Hand-over after my visit to the rehabilitation institute.

They study walking in people whose legs are paralysed, and want a lower limb walking exoskeleton for their own and partner laboratories: ten a year. Their researchers write the control themselves and will take the machine apart, so everything must be reachable with hand tools. A technician fits it to each wearer before a session.

What they need:
- Wearers up to 91 kg (900 N), with 410 to 450 mm from hip to knee and the same from knee to ankle, hips 350 to 400 mm across, shoe size 43.
- Walking on level indoor floors, on crutches, with a therapist beside. The toes must not drag.
- Hips and knees move at up to 150 degrees a second. The thigh goes 10 degrees behind upright, and the wearer can sit with thighs level and shins upright.
- It lifts a limp, straight leg to level and holds it there.
- He sits down on an ordinary chair and gets up again, with his crutches.
- The structure bears 100 N m at each hip and knee.
- No more than 23 kg with shoes and supply.
- It carries its own 24 V supply: one hour's walking at 200 W on average.
- Whatever he wears on his back stands out no more than 120 mm from it.
- Wearer and therapist can each stop it, and a stopped leg must not fold under him.
- Readings of hip and knee angles, of the force between thigh and machine, and of the load under each foot.

Our shop is that of any small builder of special machines: milling, turning, sawing, sheet metal, welding, printing and a sewing bench. Regular suppliers do castings, forgings, mouldings, extrusions, heat treatment, coatings, circuit boards and catalogue parts.

# The design

**What a limp leg asks**

I start with the straight leg held level, at the longest setting. Thigh, shank and foot of a 91 kg man are about 9.1, 4.2 and 1.3 kg, with centres 0.18, 0.63 and 0.94 m from the hip. That makes 54 N m. The machine's own leg adds an estimated 30, so the hip needs 84 N m for a moment. Walking asks less: a straight leg 30 degrees forward needs half of that.

Standing on one leg with the knee bent 20 degrees, the knee lies 450 × sin 10 = 78 mm off the line from hip to ankle. Man and machine weigh under 1,070 N above that knee, so it takes at most 83 N m. Rising from a seat takes far more, an estimated 159 N m at each knee. I don't size the drives for that, because he has crutches.

**Where the drives go**

A motor with a reducer on the joint's axis is the obvious layout. A 200 W motor that gives 0.64 N m briefly would need a ratio of 130 before losses. With its encoder it is 96 mm long, and the reducer comes on top, all standing out sideways from a joint fork 28 mm wide. I prefer a ball screw that lies in the plane of the leg and pulls on a lever. Its case is 60 mm wide and centred on the leg.

The motor's 0.32 N m goes through a 20:40 belt to a nut of 5 mm lead: 0.32 × 2 × 2π / 0.005 × 0.85 = 680 N steadily, and twice that briefly. The speed is 6,000 / 60 / 2 × 5 = 250 mm/s. The lever's eye lies 79 mm from the joint, so the slowest the joint gets is 181 degrees a second.

The arm changes with the angle. At the hip it is 35 mm with the thigh 15 degrees back, 49 straight, 66 at 90 degrees and 61 at the bent stop. Peak torque at level is therefore 90 N m against the 84 needed. At 30 degrees the rated torque is 47 N m against about 42. The knee has 49 mm straight, 64 at 20 degrees and 54 at 100, so it peaks at 87 N m in one-legged stance against 83. One drive serves all four joints.

The ankle gets no motor. Another drive of 1.57 kg down there, 0.9 m from the hip, would add 14 N m to the level leg, and the hip could no longer lift it. A ball joint with a gas traction spring does the job: 60 N at 69 mm is 4 N m with the foot level. With the toes 22 degrees down the arm shrinks to some 44 mm, which still gives 2.6, where limp foot, shoe and plate need under 2. The ball lets the foot roll 13 degrees each way, so it stays flat when the hip swings out by its 12.

**Bars that are their own joints**

A telescoping tube would set the length steplessly, but each joint and drive would need a fitting on it. A flat bar of 12 × 32 in 7075 can be the joint's tongue itself and takes bolts anywhere. Rows of holes at 10 mm pitch set thigh and shank from 410 to 450. Beside the 14 mm window, 100 N m make 53 MPa in the leg's plane, and 231 MPa if they act sideways.

Each hip and knee is a fork and tongue on a hardened 20 mm pin with two needle bearings, 22 mm apart. A sideways 100 N m puts 4.5 kN on each, and they are good for 8.2. A 6 mm pin in a closed slot of the tongue ends the travel, out of a finger's reach. At its 19.5 mm radius 100 N m are 5.1 kN, or 91 MPa in double shear.

The drive hangs in a yoke by two trunnions on the screw's own axis, so the screw is only pushed and pulled. With the hip 15 degrees back, 100 N m mean 2.84 kN in a screw good for 6. The yoke is worked hardest. At the 8 mm hole of its tongue, 2.84 kN × 52 mm over 591 mm³ is 250 MPa, about half of what 7075 yields at. Its web, 8 × 18 mm, is twisted by 1.42 kN × 36 mm on each side: some 180 MPa in shear, about 60% of its yield.

**Getting the torque into his trunk**

A rigid pelvis would be simpler, but then he couldn't shift his weight or step sideways. The leg swings out freely on a 20 mm steel axle at the back. Rotation about the upright axis is set to the wearer, up to 25 degrees each way, and clamped: 15 kN on two phenolic faces at 16 mm radius hold 72 N m at a friction of 0.15.

The legs can stand 400, 430 or 460 apart, which leaves 346, 376 or 406 between the hip pads. From the back bar two 15 × 30 × 1.5 tubes carry the torque up to the shoulder straps. At a rivet hole, 100 N m make 123 MPa in one bare tube.

The battery lies flat on the back plate with the four servo drives, fuses, contactor and controller, in a folded box 76 mm deep.

**Making ten a year**

Most leg pieces come to twenty or forty a year, so no mould or die pays. Links, cheeks and levers are milled from plate or flat bar, with pin holes and bearing seats cut in one set-up where they must agree. Drive housings are 6061, milled or turned. The foot plates and the back plate are laser-cut, the box is folded too, and the cuff shells are rolled. Straps and foam are cut. Screws, motors, bearings, rod ends, gas springs, sensors and shoes are bought.

**Wires, assembly and service**

Each motor has one 10 mm hybrid cable from its servo drive, with a plug at the motor. Each leg has one sensor loom. They run openly down the inner side of the links, tied on, with a loop at every joint. A magnetic encoder sits under a cap on each joint pin, a force sensor behind each thigh cuff, and a sensing insole in each shoe.

The drives are built on the bench: spindle with bearings and nut into the barrel, lid and guard, motor and belt, then the cover. Next come the legs, the feet and the back frame. The legs are hung from that, and belt and shoulder straps go on last. A drive comes off by its motor plug, two trunnion screws and one shoulder screw.

**Check against the note**

- Wearer's sizes: lengths and hips met in steps, each set by the technician with two screws a side; shoes met, size 43; thighs missed. With the legs 400 apart, the thigh cuffs pass each other only round thighs up to 130 mm across; 460 apart allows 160. 9.1 kg over 450 mm average 157 across, so the 27 mm force sensors must move from between bar and cuff to the bar's front edge. That allows 130 + 27 = 157 at best, with nothing to spare, so the cuffs must be tried on thick thighs.
- Walking: to be tested. On one leg, bent 20 degrees, the knee gives 87 N m against 83, but only half of that steadily, so his crutches must take a share if he stands like that for long. The servo drive must still be set to close the knee's brake before its peak time ends; that holds 2.0 kN × 64 mm = 128 N m.
- Toes: met by calculation, at least 2.5 N m against 2.
- Speed: met, 181 degrees a second at the longest arm against 150.
- Range: met. The hip goes from 15 back to 95 forward, the knee from 0 to 100; 10 back and 90 at both are needed.
- Level leg: to be tested. The hip gives 90 N m against an estimated 84, and the brake then holds it, but the margin is thin and the 84 will rise with heavier brakes.
- Ordinary chair: missed. The knee drives reach about 200 mm below the middle of the thighs, so he needs a stool up to 300 wide that passes between them. The knees give 90 N m at a right angle, and his arms must supply the rest. The knee drives must move to the thigh bars' outer sides, 14 + 40 = 54 mm off the leg's plane, and a chair be tried between them. The 3.0 kN that 1.2 N m brakes hold then put 3.0 × (54 / 22 + 0.5) = 8.9 kN on a knee bearing good for 8.2, so these bearings must stand further apart; the sideways load on the joints has to be worked out.
- 100 N m: met by calculation with the knee drives in the leg's plane, and the yoke's web at about 60% of its yield; a proof load is to be tested once they have moved.
- Mass: 18 kg is my budget, but the pieces add up to an estimated 20.6. Either is under 23; to be weighed.
- Supply: met on paper, 240 Wh for 200 W. How warm the knee motors get in stance is to be tested.
- Depth on the back: met to the lid's screws, 91 mm of 120. The hand control's lead reaches about 110 as drawn, but the real one is coiled and thicker, so it must be led closer to the back.
- Stopping: met for standing, missed just off the seat. There is a button on the box and one on the hand control. The 0.8 N m brakes hold 2.0 kN at the screw, at least 99 N m at the knee against 83. Just off the seat, they hold 132 N m where 159 may be needed, so he must keep his crutches down. The knees need 1.2 N m brakes, which hold 132 × 1.2 / 0.8 = 198 N m. The belt lies between brake and knee, so it must be checked at 1.2 N m / 9.5 mm = 126 N. How long and heavy such a brake gets on a 40 mm motor has to be worked out too.
- Readings: met. Encoders give the four angles, 1 kN sensors the force at each thigh, and each insole has heel and ball zones of 1 kN for his 900 N.
- Their own control: open. None of the controller board's seven sockets is for loading programs, so one must be added, or loading over CAN provided.
- Ten a year: met without moulds or dies, but open for the joint pins and their collars, forty of each. They are ground after hardening, which neither our shop nor our regular suppliers do, so a grinding shop must be found.
- Hand tools: missed in part. Drives, legs and box come apart with keys and spanners, but the spine tubes are bonded and riveted, and joint pins and bearings need a press. A hand screw press must go with each machine; it isn't in the model yet. Question to the institute: may the spine tubes stay bonded?

One more weak spot: if he stands on the edge of the foot plate, an estimated 75 N m bend the ankle's M12 thread with 670 MPa. I therefore buy that rod end heat-treated, with a yield of 900. The ankle's stop comes close to its yield if his whole weight rests on the ball of one foot, so his crutches must share it until the stop's 7 mm thick legs are made stronger and their stress is summed. Both stops are rough-milled from 42CrMo4, hardened and tempered to a yield of 900, and then finished. Of 7075, which yields at about 500, they would give way at little more than half that load.

**Legs he can't yet trust**

The model that follows lacks the stronger ankle stops, the moved thigh sensors, the moved knee drives with their bearings further apart, and the 1.2 N m brakes, and all of these hold up its release. With heavier brakes, the level leg's 84 N m must be summed again.

design.py (build123d, millimetres) builds the pieces and their assembly, and ends with product, the parts list, where each made piece names the folder of its shop programs. Its other words: bodies: what moves as one, the first standing still; joins: how the copies of a body hold; joints: a tree, each at 0 in the pose drawn; stops: copies that meet at the end of a range; loops: pins that close a linkage; couples: gears, screws, belts and cables; cables: drawn only; order: each copy with the way it comes from, and how far; show: about six seconds of the product at work; bends: pressed aside as the other moves; carries: the load of its use; yearly: how many are made in a year; spec: the ratings, loads, sizes and flows of such a product; drives: what moves each axis; tools: tool points with their payload; balances: it walks, flies, swims or balances. Part 1 of 4:

FILE: design.py
"""Lower limb walking exoskeleton: powered hips and knees, free hip abduction, clamped hip rotation, sprung ball ankles with stops."""

import functools
import math
from bisect import bisect
from collections import defaultdict
from itertools import accumulate

from build123d import *


# A leg's pieces are drawn from the side: x forward, y up, z across, the origin on the link's upper joint.
# ---- Skeleton
HIP_X = 200  # the legs' middle planes from the wearer's
THIGH = 420  # hip to knee, as set
SHANK = 410  # knee to ankle, as set
SETTINGS = range(410, 451, 10)  # lengths that thigh and shank can be set to
ANKLE_H = 95
HIP_RANGE = (-15, 95)
KNEE_RANGE = (0, 100)
ANKLE_RANGE = (-22, 15)  # toes down, toes up
ANKLE_ROLL, ANKLE_YAW = 13, 10  # its ball also tips and turns this far each way, so the foot stays flat in the widest stance
TOE_OUT = 16  # of both feet from their knees' planes
TWIST = 25  # hip rotation, each way; it is set to the wearer and clamped
STANCE = {"right": (23, 13), "left": (9, 8)}  # hip rotation inward, hip flexion
RIGHT_KNEE = 17

# ---- Links
BAR_W, BAR_T = 32, 12
CHEEK_T, CHEEK_R = 8, 26  # cheeks and tongue's head are of one radius, so that no gap closes on a finger
FORK_W = BAR_T + 2 * CHEEK_T
BOLT_HOLE = 6.6
DOWEL_D, STOP_PIN, TIGHT = 5, 6, 0.02  # holes that hold a pin are reamed this much under size
DOWEL_PLAY = 0.03  # a plate that slides onto two dowels is reamed this much over size
PIN_D, PIN_BORE, PIN_BORE_L, PIN_THREAD, PIN_ROOT = 20, 14, 8, 12, 0.6
SPIGOT_D, SPIGOT_TIGHT, SPIGOT_OUT = 14, 0.02, 4  # the pin's thin end, and how far it stands out of the tongue
SPIGOT_NECK, SPIGOT_NECK_L = 13.6, 1.5  # run-out for the grinding wheel
COLLAR_HOLE, COLLAR_SINK = 8.5, 18  # for an M8 screw to ISO 10642
BEARING_D, BEARING_W, BEARING_SEAT, BEARING_SUNK = 26, 10, 25.97, 0.1  # HK2010 in an R7 seat
PIN_L = BAR_T + 2 * BEARING_W
TONGUE_T, TONGUE_END = 10.8, -46  # the tongue is thinned down to here
SHIM_D, SHIM_T = 32, 0.5  # thrust washers beside the tongue
STOP_R, STOP_PLAY = 19.5, 0.4  # a pin through both cheeks runs in a slot of the tongue's head
BLADE_W, BLADE_TIP, BLADE_BEVEL = 40, 33, 8  # the swivel's blade between the hip cheeks
BLADE_BOLTS = [(-11, 51), (11, 51)]
BLADE_DOWELS, CHEEK_GAP = [(-10, 40), (10, 40)], 0.2  # two hardened dowels carry the hip's torque; the cheeks stand clear of the flange
SPACER_BOLT = (0, 40)  # keeps the knee's cheeks apart
CAP_D, CAP_H, CAP_ROOM, CAP_FLOOR = 44, 13, 25, 9
CAP_NOTCH_W, CAP_NOTCH_H = 7, 7.5  # cable way
CAP_SCREWS = [(18 * math.cos(math.radians(a)), 18 * math.sin(math.radians(a))) for a in (30, 150, 270)]
RING_T, RING_BORE, RECESS_D, RECESS_H = 3, 18, BEARING_D + 0.1, 2.2  # ring and cap sit on the bearings' ends
HOLDER_D, HOLDER_H, HOLDER_L = 16, 1.5, 5  # keeps the magnet off the steel pin
MAGNET_D, MAGNET_H, MAGNET_SUNK = 6, 2.5, 1.5
SENSE_BOARD_D, SENSE_HOLES, BOARD_T = 24, [(-8.5, 0), (8.5, 0)], 1.6
EYE_D, LEVER_R, CARRIER_R = 8, 9, 8  # actuator pins; the eyes of levers, and of the plates that hold a yoke
EYE_BUSH, EYE_BUSH_T, EYE_BUSH_L, EYE_PIN_L = 10, 1, 5.5, 25
ROD_END_D, ROD_END_W, ROD_END_BALL, ROD_END_L = 22, 9, 15.88, 36  # the eye of an M8 rod end, ISO 12240-4 series K
EYE_WASHER_BORE, EYE_WASHER_T = 13.5, (BAR_T - ROD_END_W) / 2 - 0.05
HIP_LEVER, HIP_ANCHOR = (30, 73), (104, -192, 194)  # rod end on the hip block; trunnions on the thigh, and the way their yoke's tongue points
KNEE_LEVER, KNEE_ANCHOR = (-30, -73), (-104, 182, 10)  # the same for the knee, both from its axis
HIP_CARRIER_BOLTS, HIP_CARRIER_R = [(0, -164), (0, -184)], 9
HIP_CARRIER_DOWELS, CARRIER_HOLE, CARRIER_HOLE_D = [(0, -152), (0, -196)], (20, -184), 18
THIGH_BOLTS = [(0, 185), (0, 115)]  # from the knee
THIGH_ROW = [(0, y - length) for _, y in THIGH_BOLTS for length in SETTINGS]
THIGH_END, CHEEK_TOP = -347, 198
THIGH_WINDOW, WINDOW_W = (-62, -132), 14
CHEEK_WINDOWS = [[(0, 64, 11), (0, 94, 11)], [(0, 134, 8), (2, 168, 7), (-14, 168, 7)]]
LEVER_BOLTS, LEVER_TOP, LEVER_BOTTOM = [(0, -74), (0, -100)], -63, -110
LEVER_DOWELS = [(-9, -67), (9, -104)]
SHANK_SPLIT, SHANK_END = -160, -350  # where tongue and bar meet at the shortest setting; the bar's end
SPLICE_T, SPLICE_TOP, SPLICE_END = 10, -114, -250
SPLICE_W, SPLICE_LIP = 38, 3  # its lips keep tongue and bar in line
TONGUE_BOLTS, SHANK_BOLTS = [(0, -123), (0, -148)], [(0, -170), (0, -200)]
SPLICE_ROW = sorted({(0, y - length + SHANK) for _, y in SHANK_BOLTS for length in SETTINGS})
SHANK_WINDOW = (-234, -296)
STUD_Y = -215  # the gas spring's upper stud
BLOCK_W, BLOCK_TOP, BLOCK_END, BLOCK_R = 20, -312, -373, 3
BLOCK_BOLTS = [(0, -319), (0, -343)]
THIGH_TIE, SHANK_TIES = -110, (-272, -302)
SLIP = 0.1  # play of a bar in its slot

# ---- Actuator: z along the screw from the case's rim toward the guard, x toward the motor
CASE_R, CASE_H, POCKET_R, POCKET_H = 30, 20, 24, 16  # the pocket, measured to the screws' bosses
BARREL_H, BARREL_RELIEF = 64, (55, 38)  # above the bearings its wall is thinned between the lid's screws
PIVOT_Z, FLAT_Y, FLAT_Z = 50, 29, 40  # the trunnions lie on the screw's axis, so that it only pushes and pulls; the flats under their bushes
YOKE_H, YOKE_ARM, YOKE_FLOOR, YOKE_WEB, YOKE_BEND = 18, 6.5, 32, 8, 26  # the arms stand clear of the barrel
YOKE_PINS, YOKE_L = (52, 68), 76  # cross bolt and dowel in its tongue
YOKE_GAP = 2 * (FLAT_Y + EYE_BUSH_T + SLIP)
TRUNNION_D, TRUNNION_HEAD, TRUNNION_HEAD_H, TRUNNION_FLATS = 10, 14, 3.5, 11  # M10 x 1
SEAT_D, SEAT_Z, SEAT_SHOULDER, THRUST_BORE, THRUST_W = 47, 21, 42, 30, 9  # two 71906
PITCH, BIG_TEETH, SMALL_TEETH, BELT_TEETH, BELT_W = 3, 40, 20, 75, 9
CENTRES = 66.8  # screw to motor, with the belt taut
PULLEY_Z, PULLEY_FACE, PULLEY_FLANGE = 1, 10.3, 1.2
MOTOR_D, MOTOR_L, MOTOR_PILOT, MOTOR_SHAFT, MOTOR_TIP, MOTOR_SLIDE = 40, 78, 17, 6, -6.5, 2
MOTOR_FLAT = 0.3
SOCKET_D, SOCKET_Z, SOCKET_L, PLUG_AXIS, PLUG_L = 17, 67, 8, 15, 34  # the motor's M17 x 1 socket, and its angled plug
MOTOR_SCREWS = [(15.5, 0), (0, 15.5), (-15.5, 0), (0, -15.5)]
ENCODER_W, ENCODER_L, ENCODER_H = 30, 41, 18
WALL_R = (CASE_R + POCKET_R) / 2
COVER_SCREWS = [(-WALL_R, 0), (CENTRES + WALL_R, 0), *[(x, y) for x in (12, CENTRES - 12) for y in (-WALL_R, WALL_R)]]
COVER_T, CROWN_R, CROWN_H, CROWN_EDGE, COVER_ROOM_R, COVER_ROOM_H = 3, 22, 12, 3, 20, 8.5
CROWN_T, CROWN_THIN = 1.5, 36  # the crown's wall where it is thinned toward the motor, and the centre of that relief's round end
LIP_H, LIP_R, NOSE_D, NOSE_H = 1.5, 22, 22, 20
NOSE_FLANGE, NOSE_FLANGE_T, NOSE_SCREWS = 38, 3, [(x * 10.6, y * 10.6) for x in (-1, 1) for y in (-1, 1)]
BUSH_D, BUSH_FLANGE, BUSH_FLANGE_T = 16, 20, 1.5
LID_GAP = 0.3  # the lid stands on the bearings, not on the barrel
LID_T, SKIRT_BORE, NIPPLE_D, NIPPLE_L, NIPPLE_BORE = 7, 43.5, 22, 8, 18  # skirt and nipple
LID_SCREWS = [(x * 18.9, y * 18.9) for x in (-1, 1) for y in (-1, 1)]
GUARD_D, GUARD_L, GUARD_BORE, GUARD_END = 25, 145, 21, 2  # bore and end wall
SCREW_D, LEAD, SCREW_L, STUB_Z = 12, 5, 303, (22, 40)  # lengths from the rod end's centre
NUT_D, NUT_L, NUT_FLANGE, NUT_FLANGE_T, NUT_Z = 24, 25, 40, 10, 50
NUT_SCREWS = [(x * 11.3, y * 11.3) for x in (-1, 1) for y in (-1, 1)]
SPINDLE_D, SPINDLE_BORE, SPINDLE_TIP, LOCKNUT_H = 20, 13, -6, 6
KEY_W, KEY_H, KEY_L, KEY_Z, KEY_DEPTH, HUB_KEYWAY = 6, 4, 14, 12, 2.5, 2.8  # low key DIN 6885-3 for a shaft of 20
BUFFER_D, BUFFER_T, TAIL_H = 17, 3, 4  # the ring on the screw's tail; its washer and screw head
MOTOR_TORQUE, MOTOR_RPM, EFFICIENCY = 0.32, 6000, 0.85  # N m rated, twice that briefly
THRUST = MOTOR_TORQUE * BIG_TEETH / SMALL_TEETH * 2 * math.pi / LEAD * 1000 * EFFICIENCY  # 680 N
SCREW_SPEED = MOTOR_RPM / 60 * SMALL_TEETH / BIG_TEETH * LEAD  # 250 mm/s

# ---- Foot: x forward from the ankle, y inboard
SOLE_T, PLATE_T = 4, 6
FOOT_TOP = SOLE_T + PLATE_T - ANKLE_H  # the plate's top, from the ankle
FOOT_BACK, FOOT_FRONT, FOOT_OUT, FOOT_IN = -80, 120, -18, 108
FOOT_WINDOW = [(-56, 66, 9), (4, 66, 17)]  # under the heel, where the plate is least bent
SOLE_WINDOW = [(-56, 66, 7), (54, 66, 26)]
ANKLE_EYE, ANKLE_EYE_W, ANKLE_BALL, ANKLE_BALL_W, ANKLE_NECK = 32, 12, 22.2, 20, 14  # a rod end with a necked ball
ANKLE_THREAD, ANKLE_PITCH, ANKLE_SHANK = 12, 1.25, (19, 54)  # its thread begins and ends so far above the ball
ANKLE_HOLE, ANKLE_NUT_H = 12.5, 6
ANKLE_PIN, ANKLE_PIN_L, ANKLE_WASHER_T = 10, 30, 1.6  # the shoulder is shorter than the fork is wide, so the nut clamps ears and ball
ANKLE_FORK_W, ANKLE_GAP, ANKLE_EAR, ANKLE_FLOOR = 32, ANKLE_BALL_W + 0.05, 12, -17  # the fork's slot has a level floor
ANKLE_HEAD, ANKLE_CHEEK, ANKLE_CHIN = 33, 4, -24  # half the length of its head
ANKLE_FOOT, ANKLE_FOOT_T, ANKLE_LEG = (-24, 50), 8, 4  # its foot, rear and front; its legs
STOP_LEGS, STOP_LEG_T = (23, 36), 7  # the stop's legs, from the ball
FRONT_TIP, FRONT_ROOT, FRONT_SHOULDER, FRONT_R = 34, 22, 28, 8  # the front leg leans back, clear of the gas spring with the toes down
SADDLE_T, SADDLE_RIM, BLOCK_Y = 10, 3, SHANK + BLOCK_END  # the stop's saddle, and the block's underside from the ankle
SADDLE_Y = BLOCK_Y - SADDLE_T
STOP_SPARE = 3  # the range ends on the buffers; so many degrees further metal meets metal
PLUG_D, PLUG_H, PLUG_ROOM, PLUG_SUNK, PLUG_SEATS = 8, 6, 9.5, 4.5, [(-21, 0), (21, 0)]  # rubber buffers in the fork's floor
POST_X, POST_L, POST_T, POST_H, POST_OUT = 94, 32, 11, 22, 4.5  # place, length, thickness, stud's height, middle outboard
FORK_SCREWS, POST_SCREWS = [(x, y) for x in (-14, 38) for y in (-9, 9)], [(POST_X + x, -POST_OUT) for x in (-10, 10)]
SHOE_Y, SHOE_SOLE = 66, 24
FOOTBED, INSOLE_T, INSOLE = 18, 1.5, [(-38, 0, 26), (112, 0, 40)]  # the wearer's sole lies 66 under the ankle's axis
SHOE_SCREWS = [(x, SHOE_Y + y) for x in (-30, 96) for y in (-20, 20)]
FOOT_SCREWS = FORK_SCREWS + POST_SCREWS + SHOE_SCREWS
# The gas spring pulls, and lifts the toes in the swing.
GAS_L, GAS_STROKE, GAS_ROD, GAS_TUBE, GAS_BODY, GAS_BALL, GAS_SOCKET = 305, 70, 8, 18, 108, 10, 20
GAS_FERRULE, GAS_FERRULE_L = 15, 24  # with its lock nut, between the tube and the lower socket
STUD_LOW, STUD_HIGH = 11, 20  # balls above their seats

# ---- Cuffs: x backward, y inboard from the seat, z along the leg
# The shells are open toward the other leg. The thigh cuffs pass each other round thighs of up to 130 across with the legs 400 apart,
# 145 at 430 and 160 at 460; pads and straps are drawn pulled in to 108.
CUFF_FLAT, SHELL_T, SHELL_H, PAD_T, WEB_T, STRAP_W = 32, 4, 70, 6, 1.5, 50
THIGH_CUFF_R, THIGH_PAD_H, THIGH_CUFF_Y = 64, 80, 150  # outer radius, height, place above the knee
SHIN_CUFF_R, SHIN_PAD_H, SHIN_CUFF_Y = 61, 90, -160
CUFF_SCREWS, CUFF_HOLE, PAD_HOLE = (-9.5, 9.5), 5.5, 11
CUFF_LAP, THIGH_TAB, SHIN_TAB = 25, 27, 12  # degrees of the shell's front lip; its straight ends
STRAP_BAR, STRAP_SLOT = 6, 5  # in the thigh shell's ends
KEEPER_W, KEEPER_T, KEEPER_ANGLE = 10, 1.5, 140  # a loop round the thigh strap's two layers, at the inner front
LAID_ON = WEB_T + 0.05  # from one layer of webbing to the next
SENSOR_BASE, SENSOR_H, SENSOR_L, CUFF_DROP = 5, 22, 44, 14
TIE_W, TIE_T, LOOM_D, MOTOR_CABLE = 3.6, 1.2, 6, 10
LOOM_PITCH = (LOOM_D + MOTOR_CABLE) / 2 + 0.3

FLANGE_D, FLANGE_Y, FLANGE_T, FLANGE_FLAT = 48, 62, 6, 18  # the flat in front leaves room for the hip's lever
SWIVEL_D, SWIVEL_FILLET = 25, 1.5
AXLE_D, LINER_D, LINER_L, LINER_FLANGE, LINER_T = 20, 23, 11.5, 30, 1.5
FRICTION_BORE, FRICTION_T = 28.2, 1.5  # a washer under the head and one on it; the end screw's 15 kN make the two hold 70 N m
CLAMP_PINS = [(0, -8.5), (0, 8.5)]  # two dowels key the clamp washer to the swivel
CLAMP_PIN, CLAMP_PIN_L, CLAMP_PIN_IN, CLAMP_PIN_PLAY = 4, 16, 9, 0.03
# Hub, arm and head lie in each other's lips and are screwed together in rows of holes: the legs stand 400, 430 or 460 apart,
# with 346, 376 or 406 between the hip pads, and the hip axis lies 102, 112 or 122 ahead of the back pad.
WIDER, DEEPER = (0, 15, 30), (0, 10, 20)  # the settings, on each side; drawn at the first
ARM_H, ARM_W, ARM_BACK_T, ARM_LIP, ARM_ROOT = 26, 12, 18, 3, 6.5  # the arm's height, its side and rear leg; the lips; inside corners
HEAD_H, HEAD_BOSS, HEAD_T, HEAD_CHANNEL, HEAD_SCREWS = ARM_H + 2 * ARM_LIP, 18, 10, 36, (68, 98)  # from the upright axis
HUB_T, HUB_TAIL_T, HUB_LOBE_T, HUB_CHANNEL, HUB_SCREWS = 28, 14, 10, 19.5, (61, 76)  # from the abduction axis
ARM_EDGE = 8  # from the last hole to an end
ARM_Y = FLANGE_Y + FLANGE_T + FRICTION_T + HEAD_H / 2  # the arm's middle, and the abduction axis
END_PLAY, END_WASHER_T, WASHER_D, WASHER_T, WASHER_HOLE, WASHER_EDGE, LOCK_WASHER_T = 0.2, 4, 36, 11, 8.5, 0.8, 2.5
CLAMP_Y = ARM_Y + HEAD_H / 2 + FRICTION_T  # the clamp washer's seat
SWIVEL_TOP = CLAMP_Y - 0.5
TWIST_R, NOTCH_R = 21.5, 16.5
SPREAD, SPREAD_X, SPREAD_R, SPREAD_PIN, SPREAD_PIN_L = 12, 110, 30, 8, 32  # abduction: its range, its axes; their stop pins' radius and size
BACK_Y, BACK_T = 115, 3  # rear face of the back plate
# Two tubes, bonded and riveted behind the plate, take the hips' torque up to the shoulders: 130 N m make 140 MPa in a bare tube.
SPINE_X, SPINE_W, SPINE_D, SPINE_WALL = 112, 15, 30, 1.5
HORN_PLAY = 0.3  # in a bore as extruded; the glue fills it
HORN_W, HORN_TOP, HORN_ROOT = SPINE_W - 2 * SPINE_WALL - HORN_PLAY, 158, 6.5  # the back bar's horns, inside those tubes
SPINE_SCREWS, SPINE_RIVETS, RIVET_D, RIVET_HOLE = (124, 148), range(214, 471, 64), 4, 4.1
BACK_BAR_L, BACK_BAR_H, BACK_BAR_T, BACK_BAR_WINDOW = 260, 36, SPINE_D - 2 * SPINE_WALL - HORN_PLAY, (138, 28)
AXLE_HEAD, AXLE_HEAD_H, AXLE_RECESS, AXLE_BORE, AXLE_BORE_L = 26, 3, 27, 12, 16
HUB_FRONT = BACK_Y + SPINE_WALL + BACK_BAR_T + LINER_T
ARM_BACK = HUB_FRONT + HUB_T - HUB_TAIL_T  # rear face of the arm
AXLE_L = BACK_BAR_T + 2 * LINER_T + HUB_T + END_PLAY
BACK_LOW, BACK_WAIST, BACK_TOP, BACK_HALF = ARM_Y + BACK_BAR_H / 2 + HORN_ROOT, 240, 480, 120
BACK_WINDOWS = [(0, 396, 146, 116), (-47, 302, 74, 32), (47, 302, 74, 32), (0, 218, 170, 52), (0, 146, 166, 38)]
BELT_H, BELT_Y, BELT_SIDE, BELT_FRONT, BELT_START, BELT_CORNERS = 38, 176, 186, -88, 78, (50, 120)
BUCKLE_BAR, BUCKLE_W, BUCKLE_T = 36, 44, 9
LOOP_R, PINCH = 2 + WEB_T / 2, 9  # webbing round a bar; how far behind it the next bar pinches the tail
BELT_TAIL, STRAP_TAIL = 60, 70  # the free ends: degrees round the waist, and length
SHOULDER_TOP, SHOULDER_R, CHEST_Y, SHOULDER_FOOT = 490, 85, 380, 202
SHOULDER_X, SHOULDER_FLARE = 78, (0.23, 0.3)  # the strap's middle at the top; it moves out with drop and with reach
LOCK_BARS, LOCK_W, LOCK_T = (14, 25), 47, 8  # the shoulder straps' ladder locks: their bars, from the end of the chest's curve
CLAMP_L, CLAMP_W, CLAMP_T, CLAMP_HOLES, WEB_HOLE = 36, 12, 3, (-10, 10), 4.5
PAD_FOAM, HIP_PAD_HOLE = 10, 8

# ---- Back box: x to the wearer's right, y up from the hips, z back from the plate
BOX_W, BOX_LOW, BOX_TOP, BOX_D, BOX_T, BOX_R, BOX_LIP = 200, 135, 465, 76, 1, 1.5, 16
BOX_LID_T = 0.8
BOX_NUTS = [(x, y) for x in (-80, 80) for y in (BOX_LOW + 10, BOX_TOP - 10)]
DRIVES, DRIVE_W, DRIVE_L, DRIVE_H = [(x, 218) for x in (-72, -24, 24, 72)], 44, 84, 22
DRIVE_SCREWS = [(x, y + s * (DRIVE_L / 2 - 4)) for x, y in DRIVES for s in (-1, 1)]
BOARD_AT, BOARD_L, BOARD_W, STANDOFF_H = (-42, 300), 104, 60, 8
BOARD_HOLES = [(x, y) for x in (-48, 48) for y in (-26, 26)]
SOCKETS = {"supply": (-36, 23), "stop": (-21, 23), "coil": (30, 23), "can": (0, -23), "left": (-26, -23), "right": (26, -23),
           "hand": (46, 2)}  # on that board
TABS = [(x, 278) for x in (19, 45, 74, 93)]  # the screws of return post, contactor, main fuse and small fuse
RETURN_POST, RELAY, FUSE, SMALL_FUSE = (14, 40, 14), (32, 32, 38), (22, 44, 26), (12, 24, 20)
BATTERY_Y, BATTERY_L, BATTERY_W, BATTERY_H = 374, 140, 72, 64
HOOP_W, HOOP_T, HOOP_R, HOOP_FOOT, HOOP_FOAM, HOOP_TAB_W, HOOP_TAB_L = 40, 1.5, 2, 20, 4, 30, 16
HOOP_SCREWS = [(s * (BATTERY_L / 2 + 14), BATTERY_Y) for s in (-1, 1)]
BOX_SCREWS = [(x, BOX_TOP - 25) for x in (-88, 88)]  # they hold the chassis against a blow on the stop button
BOX_M3 = BOX_SCREWS + DRIVE_SCREWS + [(BOARD_AT[0] + x, BOARD_AT[1] + y) for x, y in BOARD_HOLES] + TABS + HOOP_SCREWS
OUTLETS, OUTLET_Z = (26, 54, 82), 48  # knee motor's gland, sensor loom's socket, hip motor's gland; the hand control's is in the middle
STOP_X, SWITCH_X, JACK_X, PANEL_Z = 60, -60, 0, 34
VENTS, VENT_L, VENT_W, VENT_Z = [BOX_LOW + low + 14 * k for low in (50, 210) for k in range(6)], 38, 4, 48
PANEL_HOLES = [(STOP_X, 22.3), (SWITCH_X, 12.3), (JACK_X, 12.2)]
OUTLET_HOLES = [(0, 12.3), *[(s * x, 16.2) for x in OUTLETS for s in (-1, 1)]]
CLINCH_HOLE, M3_HOLE, TIP_HOLE = 4.2, 3.6, 6
HAND_W, HAND_L, HAND_T, HAND_Y = 36, 76, 18, 47  # the hand control, and its place on the belt

PITCHES = {2: 0.4, 3: 0.5, 4: 0.7, 5: 0.8, 6: 1, 8: 1.25, 10: 1.5}
UP, DOWN = (Align.CENTER, Align.CENTER, Align.MIN), (Align.CENTER, Align.CENTER, Align.MAX)


def polar(r, angle, centre=(0, 0)):
    return centre[0] + r * math.cos(math.radians(angle)), centre[1] + r * math.sin(math.radians(angle))


def runs(circles):
    """The straight runs of a line led round circles (x, y, r): it turns left round r > 0 and right round r < 0."""
    out = []
    for (x0, y0, r0), (x1, y1, r1) in zip(circles, circles[1:]):
        heading = math.degrees(math.atan2(y1 - y0, x1 - x0) - math.asin((r1 - r0) / math.hypot(x1 - x0, y1 - y0)))
        out.append((polar(r0, heading - 90, (x0, y0)), polar(r1, heading - 90, (x1, y1)), heading))
    return out


def turn(r, before, after):
    return (after - before) % 360 if r > 0 else -((before - after) % 360)


def course(circles, closed=False):
    """That line's edges."""
    straights, edges = runs(circles + circles[:1] * closed), []
    for k, (start, end, heading) in enumerate(straights):
        edges.append(Edge.make_line(start, end))
        x, y, r = circles[(k + 1) % len(circles)]
        if r and (closed or k + 1 < len(straights)):
            onward, _, after = straights[(k + 1) % len(straights)]
            edges.append(Edge.make_three_point_arc(end, polar(r, heading - 90 + turn(r, heading, after) / 2, (x, y)), onward))
    return edges


def wrapped(*circles):
    """The face inside a line led anticlockwise round circles."""
    return Face(Wire(course(list(circles), True)))


def mirrored(*half):
    return wrapped(*half, *[(-x, y, r) for x, y, r in half[::-1]])


def band(circles, t):
    """A strip of thickness t seen on edge; its middle runs from the first point round the circles to the last."""
    sides = [[(x, y, r + s * t / 2) for x, y, r in circles] for s in (-1, 1)]
    left, right = map(runs, sides)
    return Face(Wire([*course(sides[0]), Edge.make_line(left[-1][1], right[-1][1]), *course(sides[1]), Edge.make_line(right[0][0], left[0][0])]))


def off_circle(x, y, r, angle, length):
    """The point that lies a length along the tangent, anticlockwise, from a circle's point at that angle."""
    return (*polar(length, angle + 90, polar(r, angle, (x, y))), 0)


def hairpin(end, heading, s):
    """Webbing that reaches a point on a heading turns round a bar on its left (s = 1) or right, and comes to lie on itself."""
    return [(*polar(LOOP_R, heading + 90 * s, end), s * LOOP_R), (*polar(LOOP_R + LAID_ON, heading + 90 * s, polar(-PINCH, heading, end)), -s * LOOP_R)]


def inside_corners(sketch):
    face = sketch.faces()[0]
    return [v for v in face.vertices() if sum(face.is_inside((*polar(0.5, a, (v.X, v.Y)), v.Z)) for a in range(3, 360, 10)) > 19]


def turned(*profile):
    """A lathe profile of (diameter, z), to be revolved about z."""
    return Face(Wire.make_polygon([(d / 2, 0, z) for d, z in profile]))


def drilled(points, d, plane=Plane.XY):
    with Locations(plane), Locations(*points):
        Cylinder(d / 2, 1000, mode=Mode.SUBTRACT)


def tapped(points, d, depth, plane):
    """Blind threads into the face on that plane; the drill goes two pitches further."""
    with Locations(plane), Locations(*points):
        Cylinder(d / 2, depth, align=DOWN, mode=Mode.SUBTRACT)
        Cylinder(round(d - PITCHES[d], 1) / 2, depth + 2 * PITCHES[d], align=DOWN, mode=Mode.SUBTRACT)


def lead_in(point, d, plane, size=0.4):
    with Locations(plane), Locations(point):
        Cone(d / 2, d / 2 + size, size, align=DOWN, mode=Mode.SUBTRACT)


def seat(point, d, t, mouth=0.4):
    """A fitted hole through a plate of thickness t, chamfered at both mouths."""
    drilled([point], d)
    lead_in(point, d, Plane.XY.offset(t / 2), mouth)
    lead_in((point[0], -point[1]), d, Plane((0, 0, -t / 2), (1, 0, 0), (0, 0, -1)), mouth)


def window(ends):
    return wrapped(*[(0, end, WINDOW_W / 2) for end in ends])


def stadium(r):
    return wrapped((0, 0, r), (CENTRES, 0, r))


def facing(origin, normal, x=(1, 0, 0)):
    return Plane(origin, x, normal)


def level(y):
    """Looking down on a link or the foot, at that height."""
    return facing((0, y, 0), (0, 1, 0))


# ======== Actuator
COVER_THREAD, LID_THREAD, NUT_THREAD, FOOT_THREAD = 8, 6.5, 7.2, 10.5  # depths tapped


def belt_pocket():
    """It reaches out between the screws' bosses, which centre the cover's lip."""
    with BuildSketch() as pocket:
        add(stadium(WALL_R))
        with Locations(*COVER_SCREWS):
            Circle(WALL_R - POCKET_R, mode=Mode.SUBTRACT)
        fillet([v for v in pocket.vertices() if min(math.dist((v.X, v.Y), p) for p in COVER_SCREWS) < WALL_R - POCKET_R + 0.1], 4.2)
    return pocket.sketch


def motor_slots():
    """The motor slides to tighten the belt."""
    with BuildSketch() as slots, Locations((CENTRES, 0)):
        SlotCenterToCenter(MOTOR_SLIDE, MOTOR_PILOT + 0.1)
        with Locations(*MOTOR_SCREWS):
            SlotCenterToCenter(MOTOR_SLIDE, 3.4)
    return slots.sketch


def barrel_relief():
    with BuildSketch(Plane.XY.offset(FLAT_Z)) as relief:
        SlotOverall(*BARREL_RELIEF)
    return relief.sketch


def make_actuator_case():
    """Belt case and barrel, with a seat for a trunnion's bush on each side."""
    with BuildPart() as case:
        extrude(stadium(CASE_R), CASE_H)
        Cylinder(CASE_R, BARREL_H, align=UP)
        with Locations((0, 0, FLAT_Z)), GridLocations(0, 2 * FLAT_Y + 4, 1, 2):
            Box(2 * CASE_R, 4, BARREL_H, align=UP, mode=Mode.SUBTRACT)
        drilled([(0, PIVOT_Z)], EYE_BUSH, Plane.XZ)
        for s in (-1, 1):
            lead_in((0, 0), EYE_BUSH, facing((0, s * FLAT_Y, PIVOT_Z), (0, s, 0)), 0.5)
        extrude(belt_pocket(), POCKET_H, mode=Mode.SUBTRACT)
        drilled([(0, 0)], SEAT_SHOULDER)
        with Locations((0, 0, SEAT_Z)):
            Cylinder(SEAT_D / 2, BARREL_H, align=UP, mode=Mode.SUBTRACT)
        lead_in((0, 0), SEAT_D, Plane.XY.offset(BARREL_H))
        extrude(barrel_relief(), BARREL_H, mode=Mode.SUBTRACT)
        extrude(motor_slots(), CASE_H, mode=Mode.SUBTRACT)
        tapped(COVER_SCREWS, 3, COVER_THREAD, facing((0, 0, 0), (0, 0, -1)))
        tapped(LID_SCREWS, 3, LID_THREAD, Plane.XY.offset(BARREL_H))
    return case.part


def yoke_outline():
    """Seen along the screw: x toward the tongue, y across."""
    inside, outside, middle = YOKE_GAP / 2, YOKE_GAP / 2 + YOKE_ARM, YOKE_GAP / 2 - YOKE_BEND
    bend, root = YOKE_BEND + YOKE_ARM, YOKE_FLOOR + YOKE_WEB
    half = [(YOKE_L, BAR_T / 2, 0), (root + 3.2, BAR_T / 2 + 3.2, -3.2), (root - bend, middle, bend), (-YOKE_H / 2, outside, 0),
            (-YOKE_H / 2, inside, 0), (YOKE_FLOOR - YOKE_BEND, middle, -YOKE_BEND)]
    return wrapped(*half, *[(x, -y, r) for x, y, r in half[::-1]])


def yoke_side():
    return wrapped((0, 0, YOKE_H / 2), (YOKE_L, -YOKE_H / 2, 0), (YOKE_L, YOKE_H / 2, 0))


def make_yoke():
    """Holds an actuator by its trunnions; the tongue is pinned between two plates of the thigh."""
    with BuildPart() as yoke:
        extrude(Plane.XZ * yoke_outline(), YOKE_H / 2, both=True)
        extrude(yoke_side(), YOKE_GAP, both=True, mode=Mode.INTERSECT)
        drilled([(0, 0)], TRUNNION_D)
        for x, d in zip(YOKE_PINS, (EYE_D, STOP_PIN - TIGHT)):
            drilled([(x, 0)], d)
    return yoke.part


TRUNNION_L = YOKE_ARM + EYE_BUSH_L
TRUNNION_OUT = [(EYE_D - 1, -TRUNNION_L), (EYE_D - 0.04, 0.5 - TRUNNION_L), (EYE_D - 0.04, 0.1 - YOKE_ARM), (TRUNNION_D - 1.2, 0.1 - YOKE_ARM),
                (TRUNNION_D, 0.7 - YOKE_ARM), (TRUNNION_D, -1.5), (TRUNNION_D - 1.5, -1.5), (TRUNNION_D - 1.5, 0), (TRUNNION_HEAD, 0),
                (TRUNNION_HEAD, TRUNNION_HEAD_H)]


def make_trunnion_screw():
    """Screwed tight into the yoke's arm; its plain nose runs in the barrel's bush."""
    with BuildPart() as screw:
        revolve(turned((0, -TRUNNION_L), *TRUNNION_OUT, (0, TRUNNION_HEAD_H)), Axis.Z)
        with Locations((0, 0, TRUNNION_HEAD_H)), GridLocations(TRUNNION_FLATS + 4, 0, 2, 1):
            Box(4, TRUNNION_HEAD, TRUNNION_HEAD_H - 1, align=DOWN, mode=Mode.SUBTRACT)
    return screw.part


def crown_relief():
    return wrapped((CROWN_THIN, 0, COVER_ROOM_R), (CENTRES, 0, COVER_ROOM_R))


def make_belt_cover():
    with BuildPart() as cover:
        extrude(stadium(CROWN_R), -CROWN_H)
        fillet(cover.edges().group_by(Axis.Z)[0], CROWN_EDGE)
        extrude(stadium(CASE_R), -COVER_T)
        extrude(stadium(POCKET_R - SLIP), LIP_H)
        extrude(stadium(LIP_R), LIP_H, mode=Mode.SUBTRACT)
        extrude(stadium(COVER_ROOM_R), -COVER_ROOM_H, mode=Mode.SUBTRACT)
        extrude(crown_relief(), CROWN_T - CROWN_H, mode=Mode.SUBTRACT)
        drilled([(0, 0)], NOSE_D)
        lead_in((0, 0), NOSE_D, facing((0, 0, -CROWN_H), (0, 0, -1)))
        drilled(COVER_SCREWS, 3.4)
        drilled(NOSE_SCREWS, 3)
    return cover.part


NOSE_SEAT = -CROWN_H - NOSE_FLANGE_T
NOSE_PILOT = [(NOSE_D - 0.8, -COVER_ROOM_H), (NOSE_D - 0.05, -COVER_ROOM_H - 0.4), (NOSE_D - 0.05, -CROWN_H), (NOSE_FLANGE, -CROWN_H)]
NOSE_OUT = [(NOSE_FLANGE, NOSE_SEAT), (NOSE_D, NOSE_SEAT), (NOSE_D, 1 - NOSE_H), (NOSE_D - 2, -NOSE_H)]
NOSE_IN = [(BUSH_D, -NOSE_H), (BUSH_D, -COVER_ROOM_H - 0.4), (BUSH_D + 0.8, -COVER_ROOM_H)]


def make_bush_holder():
    with BuildPart() as holder:
        revolve(turned(*NOSE_PILOT, *NOSE_OUT, *NOSE_IN), Axis.Z)
        drilled(NOSE_SCREWS, 3.4)
    return holder.part


BUSH_OUT = [(BUSH_D - 0.9, COVER_ROOM_H - NOSE_H), (BUSH_D + 0.06, COVER_ROOM_H - NOSE_H + 1), (BUSH_D + 0.06, 0), (BUSH_FLANGE, 0),
            (BUSH_FLANGE, BUSH_FLANGE_T)]
BUSH_IN = [(SCREW_D + 0.2, BUSH_FLANGE_T), (SCREW_D + 0.2, COVER_ROOM_H - NOSE_H)]


def make_guide_bush():
    """Steadies the screw against the motor's overhanging weight, some 7 N."""
    with BuildPart() as bush:
        revolve(turned(*BUSH_OUT, *BUSH_IN), Axis.Z)
    return bush.part


LID_Z = BARREL_H + LID_GAP
SKIRT_END = SEAT_Z + 2 * THRUST_W - LID_Z
LID_SKIRT = [(SEAT_D - 1.1, SKIRT_END), (SEAT_D - 0.1, SKIRT_END + 0.5), (SEAT_D - 0.1, 0), (2 * CASE_R, 0)]
LID_TOP = [(2 * CASE_R, LID_T - 0.5), (2 * CASE_R - 1, LID_T), (NIPPLE_D - 1.6, LID_T), (NIPPLE_D - 1.6, LID_T + 2), (NIPPLE_D, LID_T + 2),
           (NIPPLE_D, LID_T + NIPPLE_L - 0.7), (NIPPLE_D - 1.4, LID_T + NIPPLE_L)]
LID_IN = [(NIPPLE_BORE, LID_T + NIPPLE_L), (NIPPLE_BORE, LID_T / 2), (SKIRT_BORE, LID_T / 2), (SKIRT_BORE, SKIRT_END)]


def make_barrel_lid():
    """Its skirt clamps the thrust bearings; the guard screws onto its M22 x 1 nipple."""
    with BuildPart() as lid:
        revolve(turned(*LID_SKIRT, *LID_TOP, *LID_IN), Axis.Z)
        drilled(LID_SCREWS, 3.4)
    return lid.part


GUARD_THREAD, GUARD_TIP = NIPPLE_L + 2, [(GUARD_D, GUARD_L - 1), (GUARD_D - 2, GUARD_L)]


def make_screw_guard():
    with BuildPart() as guard:
        revolve(turned((NIPPLE_D, 0), (GUARD_D, 0), *GUARD_TIP, (0, GUARD_L), (0, GUARD_L - GUARD_END),
                       (GUARD_BORE, GUARD_L - GUARD_END), (GUARD_BORE, GUARD_THREAD), (NIPPLE_D, GUARD_THREAD)), Axis.Z)
    return guard.part


THRUST_TOP = SEAT_Z + 2 * THRUST_W
SPINDLE_OUT = [(SPINDLE_D - 1.4, SPINDLE_TIP), (SPINDLE_D, SPINDLE_TIP + 0.7), (SPINDLE_D, PULLEY_Z), (SPINDLE_D - 1.6, PULLEY_Z),
               (SPINDLE_D - 1.6, PULLEY_Z + 2),
               (SPINDLE_D - 0.02, PULLEY_Z + 2), (SPINDLE_D - 0.02, SEAT_Z + 0.5), (THRUST_BORE - 1, SEAT_Z + 0.5), (THRUST_BORE + 0.01, SEAT_Z + 1),
               (THRUST_BORE + 0.01, THRUST_TOP),
               (35, THRUST_TOP), (35, THRUST_TOP + 0.5), (NUT_FLANGE, THRUST_TOP + 0.5), (NUT_FLANGE, NUT_Z)]
SPINDLE_IN = [(NUT_D + 1, NUT_Z), (NUT_D + 0.04, NUT_Z - 0.5), (NUT_D + 0.04, NUT_Z - NUT_L - 0.5), (SPINDLE_BORE, NUT_Z - NUT_L - 0.5),
              (SPINDLE_BORE, SPINDLE_TIP)]


def keyway():
    with BuildSketch(Plane.YZ.offset(SPINDLE_D / 2 - KEY_DEPTH)) as slot, Locations((0, KEY_Z)):
        SlotOverall(KEY_L + 0.2, KEY_W - 0.02, rotation=90)
    return slot.sketch


def make_nut_spindle():
    """Hollow shaft that turns the ball nut; M20 x 1 for the locknut at its tip."""
    with BuildPart() as spindle:
        revolve(turned(*SPINDLE_OUT, *SPINDLE_IN), Axis.Z)
        tapped(NUT_SCREWS, 4, NUT_THREAD, Plane.XY.offset(NUT_Z))
        extrude(keyway(), KEY_W, mode=Mode.SUBTRACT)
    return spindle.part


def make_buffer_ring():
    """Stretched onto the screw's tail; meets the nut if an actuator is run out while it is unpinned."""
    with BuildPart() as ring:
        Cylinder(BUFFER_D / 2, BUFFER_T, align=UP)
        drilled([(0, 0)], SCREW_D - 0.5)
    return ring.part


# ======== Hip and knee
def stop_slot(first, last, r=STOP_R, pin=STOP_PIN):
    """Between those angles, counted up from x, the stop pin is free."""
    play = math.degrees(STOP_PLAY / 2 / r)
    with BuildSketch() as slot:
        SlotArc(Edge.make_three_point_arc(*[polar(r, a) for a in (first + play, (first + last) / 2, last - play)]), pin + STOP_PLAY)
    return slot.sketch


HIP_SLOT, KNEE_SLOT = (90 - HIP_RANGE[1], 90 - HIP_RANGE[0]), (90 + KNEE_RANGE[0], 90 + KNEE_RANGE[1])


def tongue(slot, end):
    """A bar with a round head."""
    with BuildSketch() as outline:
        Circle(CHEEK_R)
        Rectangle(BAR_W, -end, align=(Align.CENTER, Align.MAX))
        fillet(inside_corners(outline), 6.5)
    with BuildPart() as bar:
        extrude(outline.sketch, BAR_T / 2, both=True)
        with Locations(*[(0, TONGUE_END + 50, s * (TONGUE_T + BAR_T) / 2) for s in (-1, 1)]):
            Box(100, 100, BAR_T, mode=Mode.SUBTRACT)
        extrude(stop_slot(*slot), BAR_T, both=True, mode=Mode.SUBTRACT)
        seat((0, 0), SPIGOT_D - SPIGOT_TIGHT, TONGUE_T)
    return bar.part


def make_thigh_bar():
    with BuildPart() as bar:
        add(tongue(HIP_SLOT, THIGH_END))
        extrude(window(THIGH_WINDOW), BAR_T, both=True, mode=Mode.SUBTRACT)
        drilled(HIP_CARRIER_BOLTS + THIGH_ROW, BOLT_HOLE)
        drilled(HIP_CARRIER_DOWELS, STOP_PIN - TIGHT)
    return bar.part


def make_shank_tongue():
    with BuildPart() as bar:
        add(tongue(KNEE_SLOT, SHANK_SPLIT))
        drilled(LEVER_BOLTS + TONGUE_BOLTS, BOLT_HOLE)
        drilled(LEVER_DOWELS, DOWEL_D - TIGHT)
    return bar.part


def fork_holes():
    seat((0, 0), BEARING_SEAT, CHEEK_T)
    drilled(CAP_SCREWS, 3)
    drilled([(0, STOP_R)], STOP_PIN - TIGHT)


def make_hip_cheek():
    """Its top edge lies under the swivel's flange; the lever rises in front of that, and is undercut for the rod end's shank."""
    (x, y), top = HIP_LEVER, FLANGE_Y - CHEEK_GAP
    with BuildPart() as cheek:
        extrude(wrapped((0, 0, CHEEK_R), (x + 55, y - 40, -60), (x + 5, y - 17, -6.5), (x, y, LEVER_R),
                        (FLANGE_FLAT - 3, FLANGE_Y + 5, -6.5), (FLANGE_FLAT - 10, top, 0), (3 - BLADE_W / 2, top - 4, 4)), CHEEK_T / 2, both=True)
        fork_holes()
        drilled(BLADE_BOLTS, BOLT_HOLE)
        drilled(BLADE_DOWELS, STOP_PIN + DOWEL_PLAY)
        drilled([HIP_LEVER], EYE_D)
    return cheek.part


def yoke_pins(anchor):
    """Where a yoke's cross bolt and dowel lie."""
    return [polar(distance, anchor[2], anchor[:2]) for distance in YOKE_PINS]


def make_thigh_cheek():
    """Its top reaches back to hold the knee actuator's yoke."""
    bolt, dowel = yoke_pins(KNEE_ANCHOR)
    with BuildPart() as cheek:
        extrude(wrapped((0, 0, CHEEK_R), (BAR_W / 2 - 6, CHEEK_TOP - 6, 6), (*dowel, CARRIER_R), (*bolt, CARRIER_R), (-BAR_W / 2 - 42, 130, -40)),
                CHEEK_T / 2, both=True)
        fork_holes()
        for corners in CHEEK_WINDOWS:
            extrude(wrapped(*corners), CHEEK_T, both=True, mode=Mode.SUBTRACT)
        drilled([SPACER_BOLT, *THIGH_BOLTS], BOLT_HOLE)
        drilled([bolt], EYE_D)
        drilled([dowel], STOP_PIN)
    return cheek.part


SWIVEL_OUT = [(FLANGE_D, FLANGE_Y), (FLANGE_D, FLANGE_Y + FLANGE_T), (SWIVEL_D - 0.04, FLANGE_Y + FLANGE_T), (SWIVEL_D - 0.04, SWIVEL_TOP - 0.8),
              (SWIVEL_D - 1.2, SWIVEL_TOP)]
END_THREAD = 18  # M8 in the end of swivel and axle


def twist_notch():
    """The hip head's stop pin runs here."""
    flanks = [polar(STOP_PIN / 2, 180 + s * (TWIST + 90), polar(FLANGE_D, 180 + s * TWIST)) for s in (-1, 1)]
    with BuildSketch(facing((0, FLANGE_Y, 0), (0, 1, 0))) as notch:
        Polygon((STOP_PIN / 2 / math.sin(math.radians(TWIST)), 0), *flanks, align=None)
        Circle(NOTCH_R, mode=Mode.SUBTRACT)
        fillet(notch.vertices().sort_by(Axis.X)[-2:], 4.2)
    return notch.sketch


def make_hip_swivel():
    """Upright pin of the hip; its blade lies between the cheeks."""
    x = BLADE_W / 2
    with BuildPart() as swivel:
        revolve(Rot(-90, 0, 0) * turned((0, FLANGE_Y), *SWIVEL_OUT, (0, SWIVEL_TOP)), Axis.Y)
        fillet(swivel.edges().filter_by(GeomType.CIRCLE).group_by(Axis.Y)[1].sort_by(SortBy.RADIUS)[0], SWIVEL_FILLET)
        extrude(twist_notch(), FLANGE_T, dir=(0, 1, 0), mode=Mode.SUBTRACT)
        extrude(mirrored((x - BLADE_BEVEL, BLADE_TIP, 0), (x, BLADE_TIP + BLADE_BEVEL, 0), (x, FLANGE_Y, 0)), BAR_T / 2, both=True)
        split(bisect_by=Plane.YZ.offset(FLANGE_FLAT), keep=Keep.BOTTOM)
        drilled(BLADE_BOLTS, BOLT_HOLE)
        drilled(BLADE_DOWELS, STOP_PIN - TIGHT)
        tapped([(0, 0)], 8, END_THREAD, level(SWIVEL_TOP))
        with Locations(level(SWIVEL_TOP)), Locations(*CLAMP_PINS):
            Cylinder((CLAMP_PIN - TIGHT) / 2, CLAMP_PIN_IN + 0.5, align=DOWN, mode=Mode.SUBTRACT)
            Cylinder((CLAMP_PIN - 0.2) / 2, CLAMP_PIN_IN + 1.1, align=DOWN, mode=Mode.SUBTRACT)
    return swivel.part


def make_friction_washer():
    return make_sleeve(FRICTION_BORE, WASHER_D, FRICTION_T)


def make_hip_carrier():
    """One on each side of the thigh bar; between them lies the tongue of the hip actuator's yoke."""
    (bolt, dowel), (high, low) = yoke_pins(HIP_ANCHOR), HIP_CARRIER_DOWELS
    with BuildPart() as carrier:
        extrude(wrapped((*high, HIP_CARRIER_R), (*low, HIP_CARRIER_R), (*dowel, CARRIER_R), (*bolt, CARRIER_R)), CHEEK_T / 2, both=True)
        drilled(HIP_CARRIER_BOLTS, BOLT_HOLE)
        drilled([CARRIER_HOLE], CARRIER_HOLE_D)
        drilled(HIP_CARRIER_DOWELS, STOP_PIN + DOWEL_PLAY)
        drilled([dowel], STOP_PIN)
        drilled([bolt], EYE_D)
    return carrier.part


def make_knee_lever():
    x = BAR_W / 2 - 3
    with BuildPart() as lever:
        extrude(wrapped((x, LEVER_BOTTOM + 3, 3), (x, LEVER_TOP - 3, 3), (*KNEE_LEVER, LEVER_R), (-x, LEVER_BOTTOM + 3, 3)), CHEEK_T / 2, both=True)
        drilled(LEVER_BOLTS, BOLT_HOLE)
        drilled(LEVER_DOWELS, DOWEL_D + DOWEL_PLAY)
        drilled([KNEE_LEVER], EYE_D)
    return lever.part


SPIGOT_END = -TONGUE_T / 2 - SPIGOT_OUT
COLLAR_SOCKET, COLLAR_FLOOR = SPIGOT_D + 0.03, 0.5 - SPIGOT_END
JOURNAL = [(PIN_D, TONGUE_T / 2), (PIN_D, PIN_L / 2 - 0.8), (PIN_D - 0.6, PIN_L / 2)]
SPIGOT = [(SPIGOT_D - 0.8, SPIGOT_END), (SPIGOT_D, SPIGOT_END + 0.6), (SPIGOT_D, TONGUE_T / 2 - SPIGOT_NECK_L),
          (SPIGOT_NECK, TONGUE_T / 2 - SPIGOT_NECK_L), (SPIGOT_NECK, TONGUE_T / 2)]
COLLAR_IN = [(COLLAR_SINK, PIN_L / 2), (COLLAR_HOLE, (PIN_L - COLLAR_SINK + COLLAR_HOLE) / 2), (COLLAR_HOLE, COLLAR_FLOOR),
             (COLLAR_SOCKET, COLLAR_FLOOR), (COLLAR_SOCKET, TONGUE_T / 2)]


def floor_edge(part, z):
    """The corner of a bore whose floor lies at z."""
    return part.edges().filter_by(GeomType.CIRCLE).filter_by_position(Axis.Z, z - 0.01, z + 0.01).sort_by(SortBy.RADIUS)[-1]


def make_joint_pin():
    """The outer needles run on its case-hardened head. Its screw clamps the tongue between head and collar with 15 kN,
    so neither lifts under 200 N m across the joint, and the pin cannot walk."""
    with BuildPart() as pin:
        revolve(turned((0, SPIGOT_END), *SPIGOT, *JOURNAL, (PIN_BORE, PIN_L / 2), (PIN_BORE, PIN_L / 2 - PIN_BORE_L), (0, PIN_L / 2 - PIN_BORE_L)), Axis.Z)
        fillet(floor_edge(pin, PIN_L / 2 - PIN_BORE_L), PIN_ROOT)
        drilled([(0, 0)], 6.8)
        tapped([(0, 0)], 8, PIN_THREAD, facing((0, 0, SPIGOT_END), (0, 0, -1)))
    return pin.part


def make_pin_collar():
    """Hardened and ground; the inner needles run on it."""
    with BuildPart() as collar:
        revolve(turned(*JOURNAL, *COLLAR_IN), Axis.Z)
        fillet(floor_edge(collar, COLLAR_FLOOR), PIN_ROOT)
    return collar.part


def make_eye_washer():
    """One on each side of a rod end's eye, round its ball; they keep the screw from turning, with 60 N each."""
    return make_sleeve(EYE_WASHER_BORE, ROD_END_D, EYE_WASHER_T)


def make_thrust_washer():
    return make_sleeve(PIN_D + 0.3, SHIM_D, SHIM_T)

HOLDER_OUT = [(PIN_BORE - 0.9, -HOLDER_L), (PIN_BORE - 0.1, 0.4 - HOLDER_L), (PIN_BORE - 0.1, 0), (HOLDER_D, 0), (HOLDER_D, HOLDER_H)]


def make_magnet_holder():
    with BuildPart() as holder:
        revolve(turned((0, -HOLDER_L), *HOLDER_OUT, (0, HOLDER_H)), Axis.Z)
        with Locations((0, 0, HOLDER_H)):
            Cylinder(MAGNET_D / 2 + 0.05, MAGNET_SUNK, align=DOWN, mode=Mode.SUBTRACT)
    return holder.part


def cap_profile(height, edge):
    return [(CAP_D, 0), (CAP_D, height - edge), (CAP_D - 2 * edge, height)]


CAP_OUT, RING_OUT = cap_profile(CAP_H, 0.8), cap_profile(RING_T, 0.5)
RECESS = [(RECESS_D, RECESS_H), (RECESS_D, 0.3), (RECESS_D + 0.6, 0)]


def make_encoder_cap():
    with BuildPart() as cap:
        revolve(turned(*CAP_OUT, (0, CAP_H), (0, CAP_FLOOR), (CAP_ROOM, CAP_FLOOR), (CAP_ROOM, RECESS_H), *RECESS), Axis.Z)
        with Locations((0, CAP_D / 2, CAP_NOTCH_H)):
            Box(CAP_NOTCH_W, CAP_D, CAP_H, align=DOWN, mode=Mode.SUBTRACT)
        drilled(CAP_SCREWS, 3.4)
        drilled(SENSE_HOLES, 2)
    return cap.part


def make_bearing_ring():
    with BuildPart() as ring:
        revolve(turned(*RING_OUT, (RING_BORE, RING_T), (RING_BORE, RECESS_H), *RECESS), Axis.Z)
        drilled(CAP_SCREWS, 3.4)
    return ring.part


def make_encoder_board():
    with BuildPart() as board:
        Cylinder(SENSE_BOARD_D / 2, BOARD_T, align=UP)
        drilled(SENSE_HOLES, 2.2)
    return board.part


# ======== Shank and foot
def bar_outline(top, end, r, width=BAR_W):
    return wrapped(*[(s * (width / 2 - r), y, r) for s, y in ((1, end + r), (1, top - r), (-1, top - r), (-1, end + r))])


SPLICE_CUFF = [(x, SHIN_CUFF_Y) for x in CUFF_SCREWS]


def splice_channel():
    return bar_outline(SPLICE_TOP + 20, SPLICE_END - 20, 0, BAR_W + SLIP)


def make_splice_plate():
    """Sets the shank's length, and carries the shin cuff."""
    with BuildPart() as plate:
        extrude(Pos(0, 0, -SPLICE_T) * bar_outline(SPLICE_TOP, SPLICE_END, 2, SPLICE_W), SPLICE_T + SPLICE_LIP)
        extrude(splice_channel(), SPLICE_LIP, mode=Mode.SUBTRACT)
        drilled(TONGUE_BOLTS + SPLICE_ROW, 6)
        drilled(SPLICE_CUFF, 5)
    return plate.part


def make_shank_bar():
    with BuildPart() as bar:
        extrude(bar_outline(SHANK_SPLIT, SHANK_END, 0), BAR_T / 2, both=True)
        extrude(window(SHANK_WINDOW), BAR_T, both=True, mode=Mode.SUBTRACT)
        drilled(SHANK_BOLTS + BLOCK_BOLTS, BOLT_HOLE)
        drilled([(0, STUD_Y)], 6)
    return bar.part


def make_ankle_block():
    with BuildPart() as block:
        with BuildSketch(level(BLOCK_END)):
            RectangleRounded(BAR_W, BLOCK_W, BLOCK_R)
        extrude(amount=BLOCK_TOP - BLOCK_END)
        with Locations((0, SHANK_END + 50)):
            Box(2 * BAR_W, 100, BAR_T + SLIP, mode=Mode.SUBTRACT)
        drilled(BLOCK_BOLTS, BOLT_HOLE)
        drilled([(0, 0)], ANKLE_THREAD, level(BLOCK_END))
    return block.part


def leg_end(angle, edges):
    """The inner and the outer corner of the leg that lies flat on the fork's floor just beyond that end of the range."""
    s = math.copysign(1, angle)
    lean = math.radians(angle + s * STOP_SPARE)
    return [(s * x, (s * x * math.sin(lean) + ANKLE_FLOOR) / math.cos(lean), 0) for x in edges]


def stop_outline():
    """A horseshoe round the rod end's eye, with room for a spanner on the jam nut."""
    (inner, outer), top = STOP_LEGS, BLOCK_Y + SADDLE_RIM
    return wrapped(*leg_end(ANKLE_RANGE[1], (inner, FRONT_TIP)), (FRONT_SHOULDER - FRONT_R, top - FRONT_R, FRONT_R), (16 - outer, top - 16, 16),
                   *leg_end(ANKLE_RANGE[0], STOP_LEGS)[::-1], (6.5 - inner, SADDLE_Y - 6.5, -6.5), (FRONT_ROOT - 6.5, SADDLE_Y - 6.5, -6.5))


def saddle_outline(out):
    """Seen from above, with the legs; out is 1 on the right."""
    with BuildSketch() as saddle:
        RectangleRounded(BAR_W + 2 * SADDLE_RIM, BLOCK_W + 2 * SADDLE_RIM, BLOCK_R + SADDLE_RIM, rotation=out * TOE_OUT)
        Rectangle(3 * STOP_LEGS[1], STOP_LEG_T)
        fillet(inside_corners(saddle), 4.2)
    return level(SADDLE_Y) * saddle.sketch


def make_right_ankle_stop():
    """Its pocket takes the block's end and so clocks the foot. Its legs run between the fork's cheeks, which limit the foot's turning
    without loading the thread, and land on the fork's floor. Its steel is hardened and tempered to a yield of 900."""
    with BuildPart() as stop:
        extrude(saddle_outline(1), SADDLE_T + SADDLE_RIM, dir=(0, 1, 0))
        extrude(stop_outline(), BAR_W, both=True, mode=Mode.INTERSECT)
        extrude(stop_outline(), STOP_LEG_T / 2, both=True)
        with BuildSketch(level(BLOCK_Y)):
            RectangleRounded(BAR_W + SLIP, BLOCK_W + SLIP, BLOCK_R, rotation=TOE_OUT)
        extrude(amount=SADDLE_RIM, mode=Mode.SUBTRACT)
        drilled([(0, 0)], ANKLE_HOLE, level(BLOCK_Y))
    return stop.part


def make_left_ankle_stop():
    return mirror(make_right_ankle_stop(), Plane.XY)


def make_ankle_buffer():
    """Its pocket leaves it room to bulge."""
    return make_sleeve(0, PLUG_D, PLUG_H)


def ankle_slot():
    with BuildSketch(level(ANKLE_FLOOR)) as slot:
        Rectangle(3 * ANKLE_HEAD, ANKLE_GAP)
    return slot.sketch


def make_ankle_fork():
    """A frame with a slotted head. The rod end's eye meets its cheeks only at 17 degrees of roll."""
    (rear, front), x, foot = ANKLE_FOOT, ANKLE_HEAD, FOOT_TOP + ANKLE_FOOT_T
    inset = ANKLE_LEG + 6.5
    corners = [(rear + inset - 2, foot + 6.5), (front - inset, foot + 6.5), (x - inset, ANKLE_CHIN - 6.5), (inset - x, ANKLE_CHIN - 6.5)]
    with BuildPart() as fork:
        extrude(wrapped((rear, FOOT_TOP, 0), (front, FOOT_TOP, 0), (*corners[1], inset), (x + 30, ANKLE_CHIN, -30), (x - 3, ANKLE_CHEEK - 3, 3),
                        (0, 0, ANKLE_EAR), (3 - x, ANKLE_CHEEK - 3, 3), (*corners[3], inset)), ANKLE_FORK_W / 2, both=True)
        extrude(wrapped(*[(*corner, 6.5) for corner in corners]), ANKLE_FORK_W, both=True, mode=Mode.SUBTRACT)
        extrude(ankle_slot(), ANKLE_EAR - ANKLE_FLOOR, mode=Mode.SUBTRACT)
        seat((0, 0), ANKLE_PIN, ANKLE_FORK_W)
        with Locations(level(ANKLE_FLOOR)), Locations(*PLUG_SEATS):
            Cylinder(PLUG_ROOM / 2, PLUG_SUNK, align=DOWN, mode=Mode.SUBTRACT)
        tapped(FORK_SCREWS, 5, FOOT_THREAD, facing((0, FOOT_TOP, 0), (0, -1, 0)))
    return fork.part


POST_HOLES = [(x - POST_X, 0) for x, _ in POST_SCREWS]


def make_spring_post():
    x = POST_L / 2
    with BuildPart() as post:
        extrude(wrapped((-x, 0, 0), (x, 0, 0), (x - 8, POST_H, 8), (8 - x, POST_H, 8)), POST_T / 2, both=True)
        drilled([(0, POST_H)], 6)
        tapped(POST_HOLES, 5, FOOT_THREAD, facing((0, 0, 0), (0, -1, 0)))
    return post.part


def foot_outline():
    return wrapped((FOOT_BACK + 35, FOOT_IN - 35, 35), (FOOT_BACK + 30, 55, 30), (-20, FOOT_OUT + 10, 10), (FOOT_FRONT - 5, FOOT_OUT + 5, 5),
                   (FOOT_FRONT - 10, FOOT_IN - 10, 10))


def make_foot_plate():
    """Turned over, it serves the other foot."""
    with BuildPart() as plate:
        extrude(foot_outline(), PLATE_T / 2, both=True)
        extrude(wrapped(*FOOT_WINDOW), PLATE_T, both=True, mode=Mode.SUBTRACT)
        drilled(FOOT_SCREWS, 5.5)
    return plate.part


def make_rubber_sole():
    with BuildPart() as sole:
        extrude(foot_outline(), SOLE_T / 2, both=True)
        extrude(wrapped(*SOLE_WINDOW), SOLE_T, both=True, mode=Mode.SUBTRACT)
        drilled(FOOT_SCREWS, 11)
    return sole.part


# ======== Cuffs
def shell_course(r, tab):
    """From the front, along the seat and behind the leg; r is the outer radius."""
    x, mid = CUFF_FLAT / 2, r - SHELL_T / 2
    return [off_circle(-x, r, mid, 270 - CUFF_LAP, -tab), (-x, r, mid), (x, r, mid), off_circle(x, r, mid, 0, tab)]


def shell_ends(r, tab):
    """The front and the rear point that lie so far along the shell's straight ends."""
    return [point[:2] for point in shell_course(r, tab)[::3]]
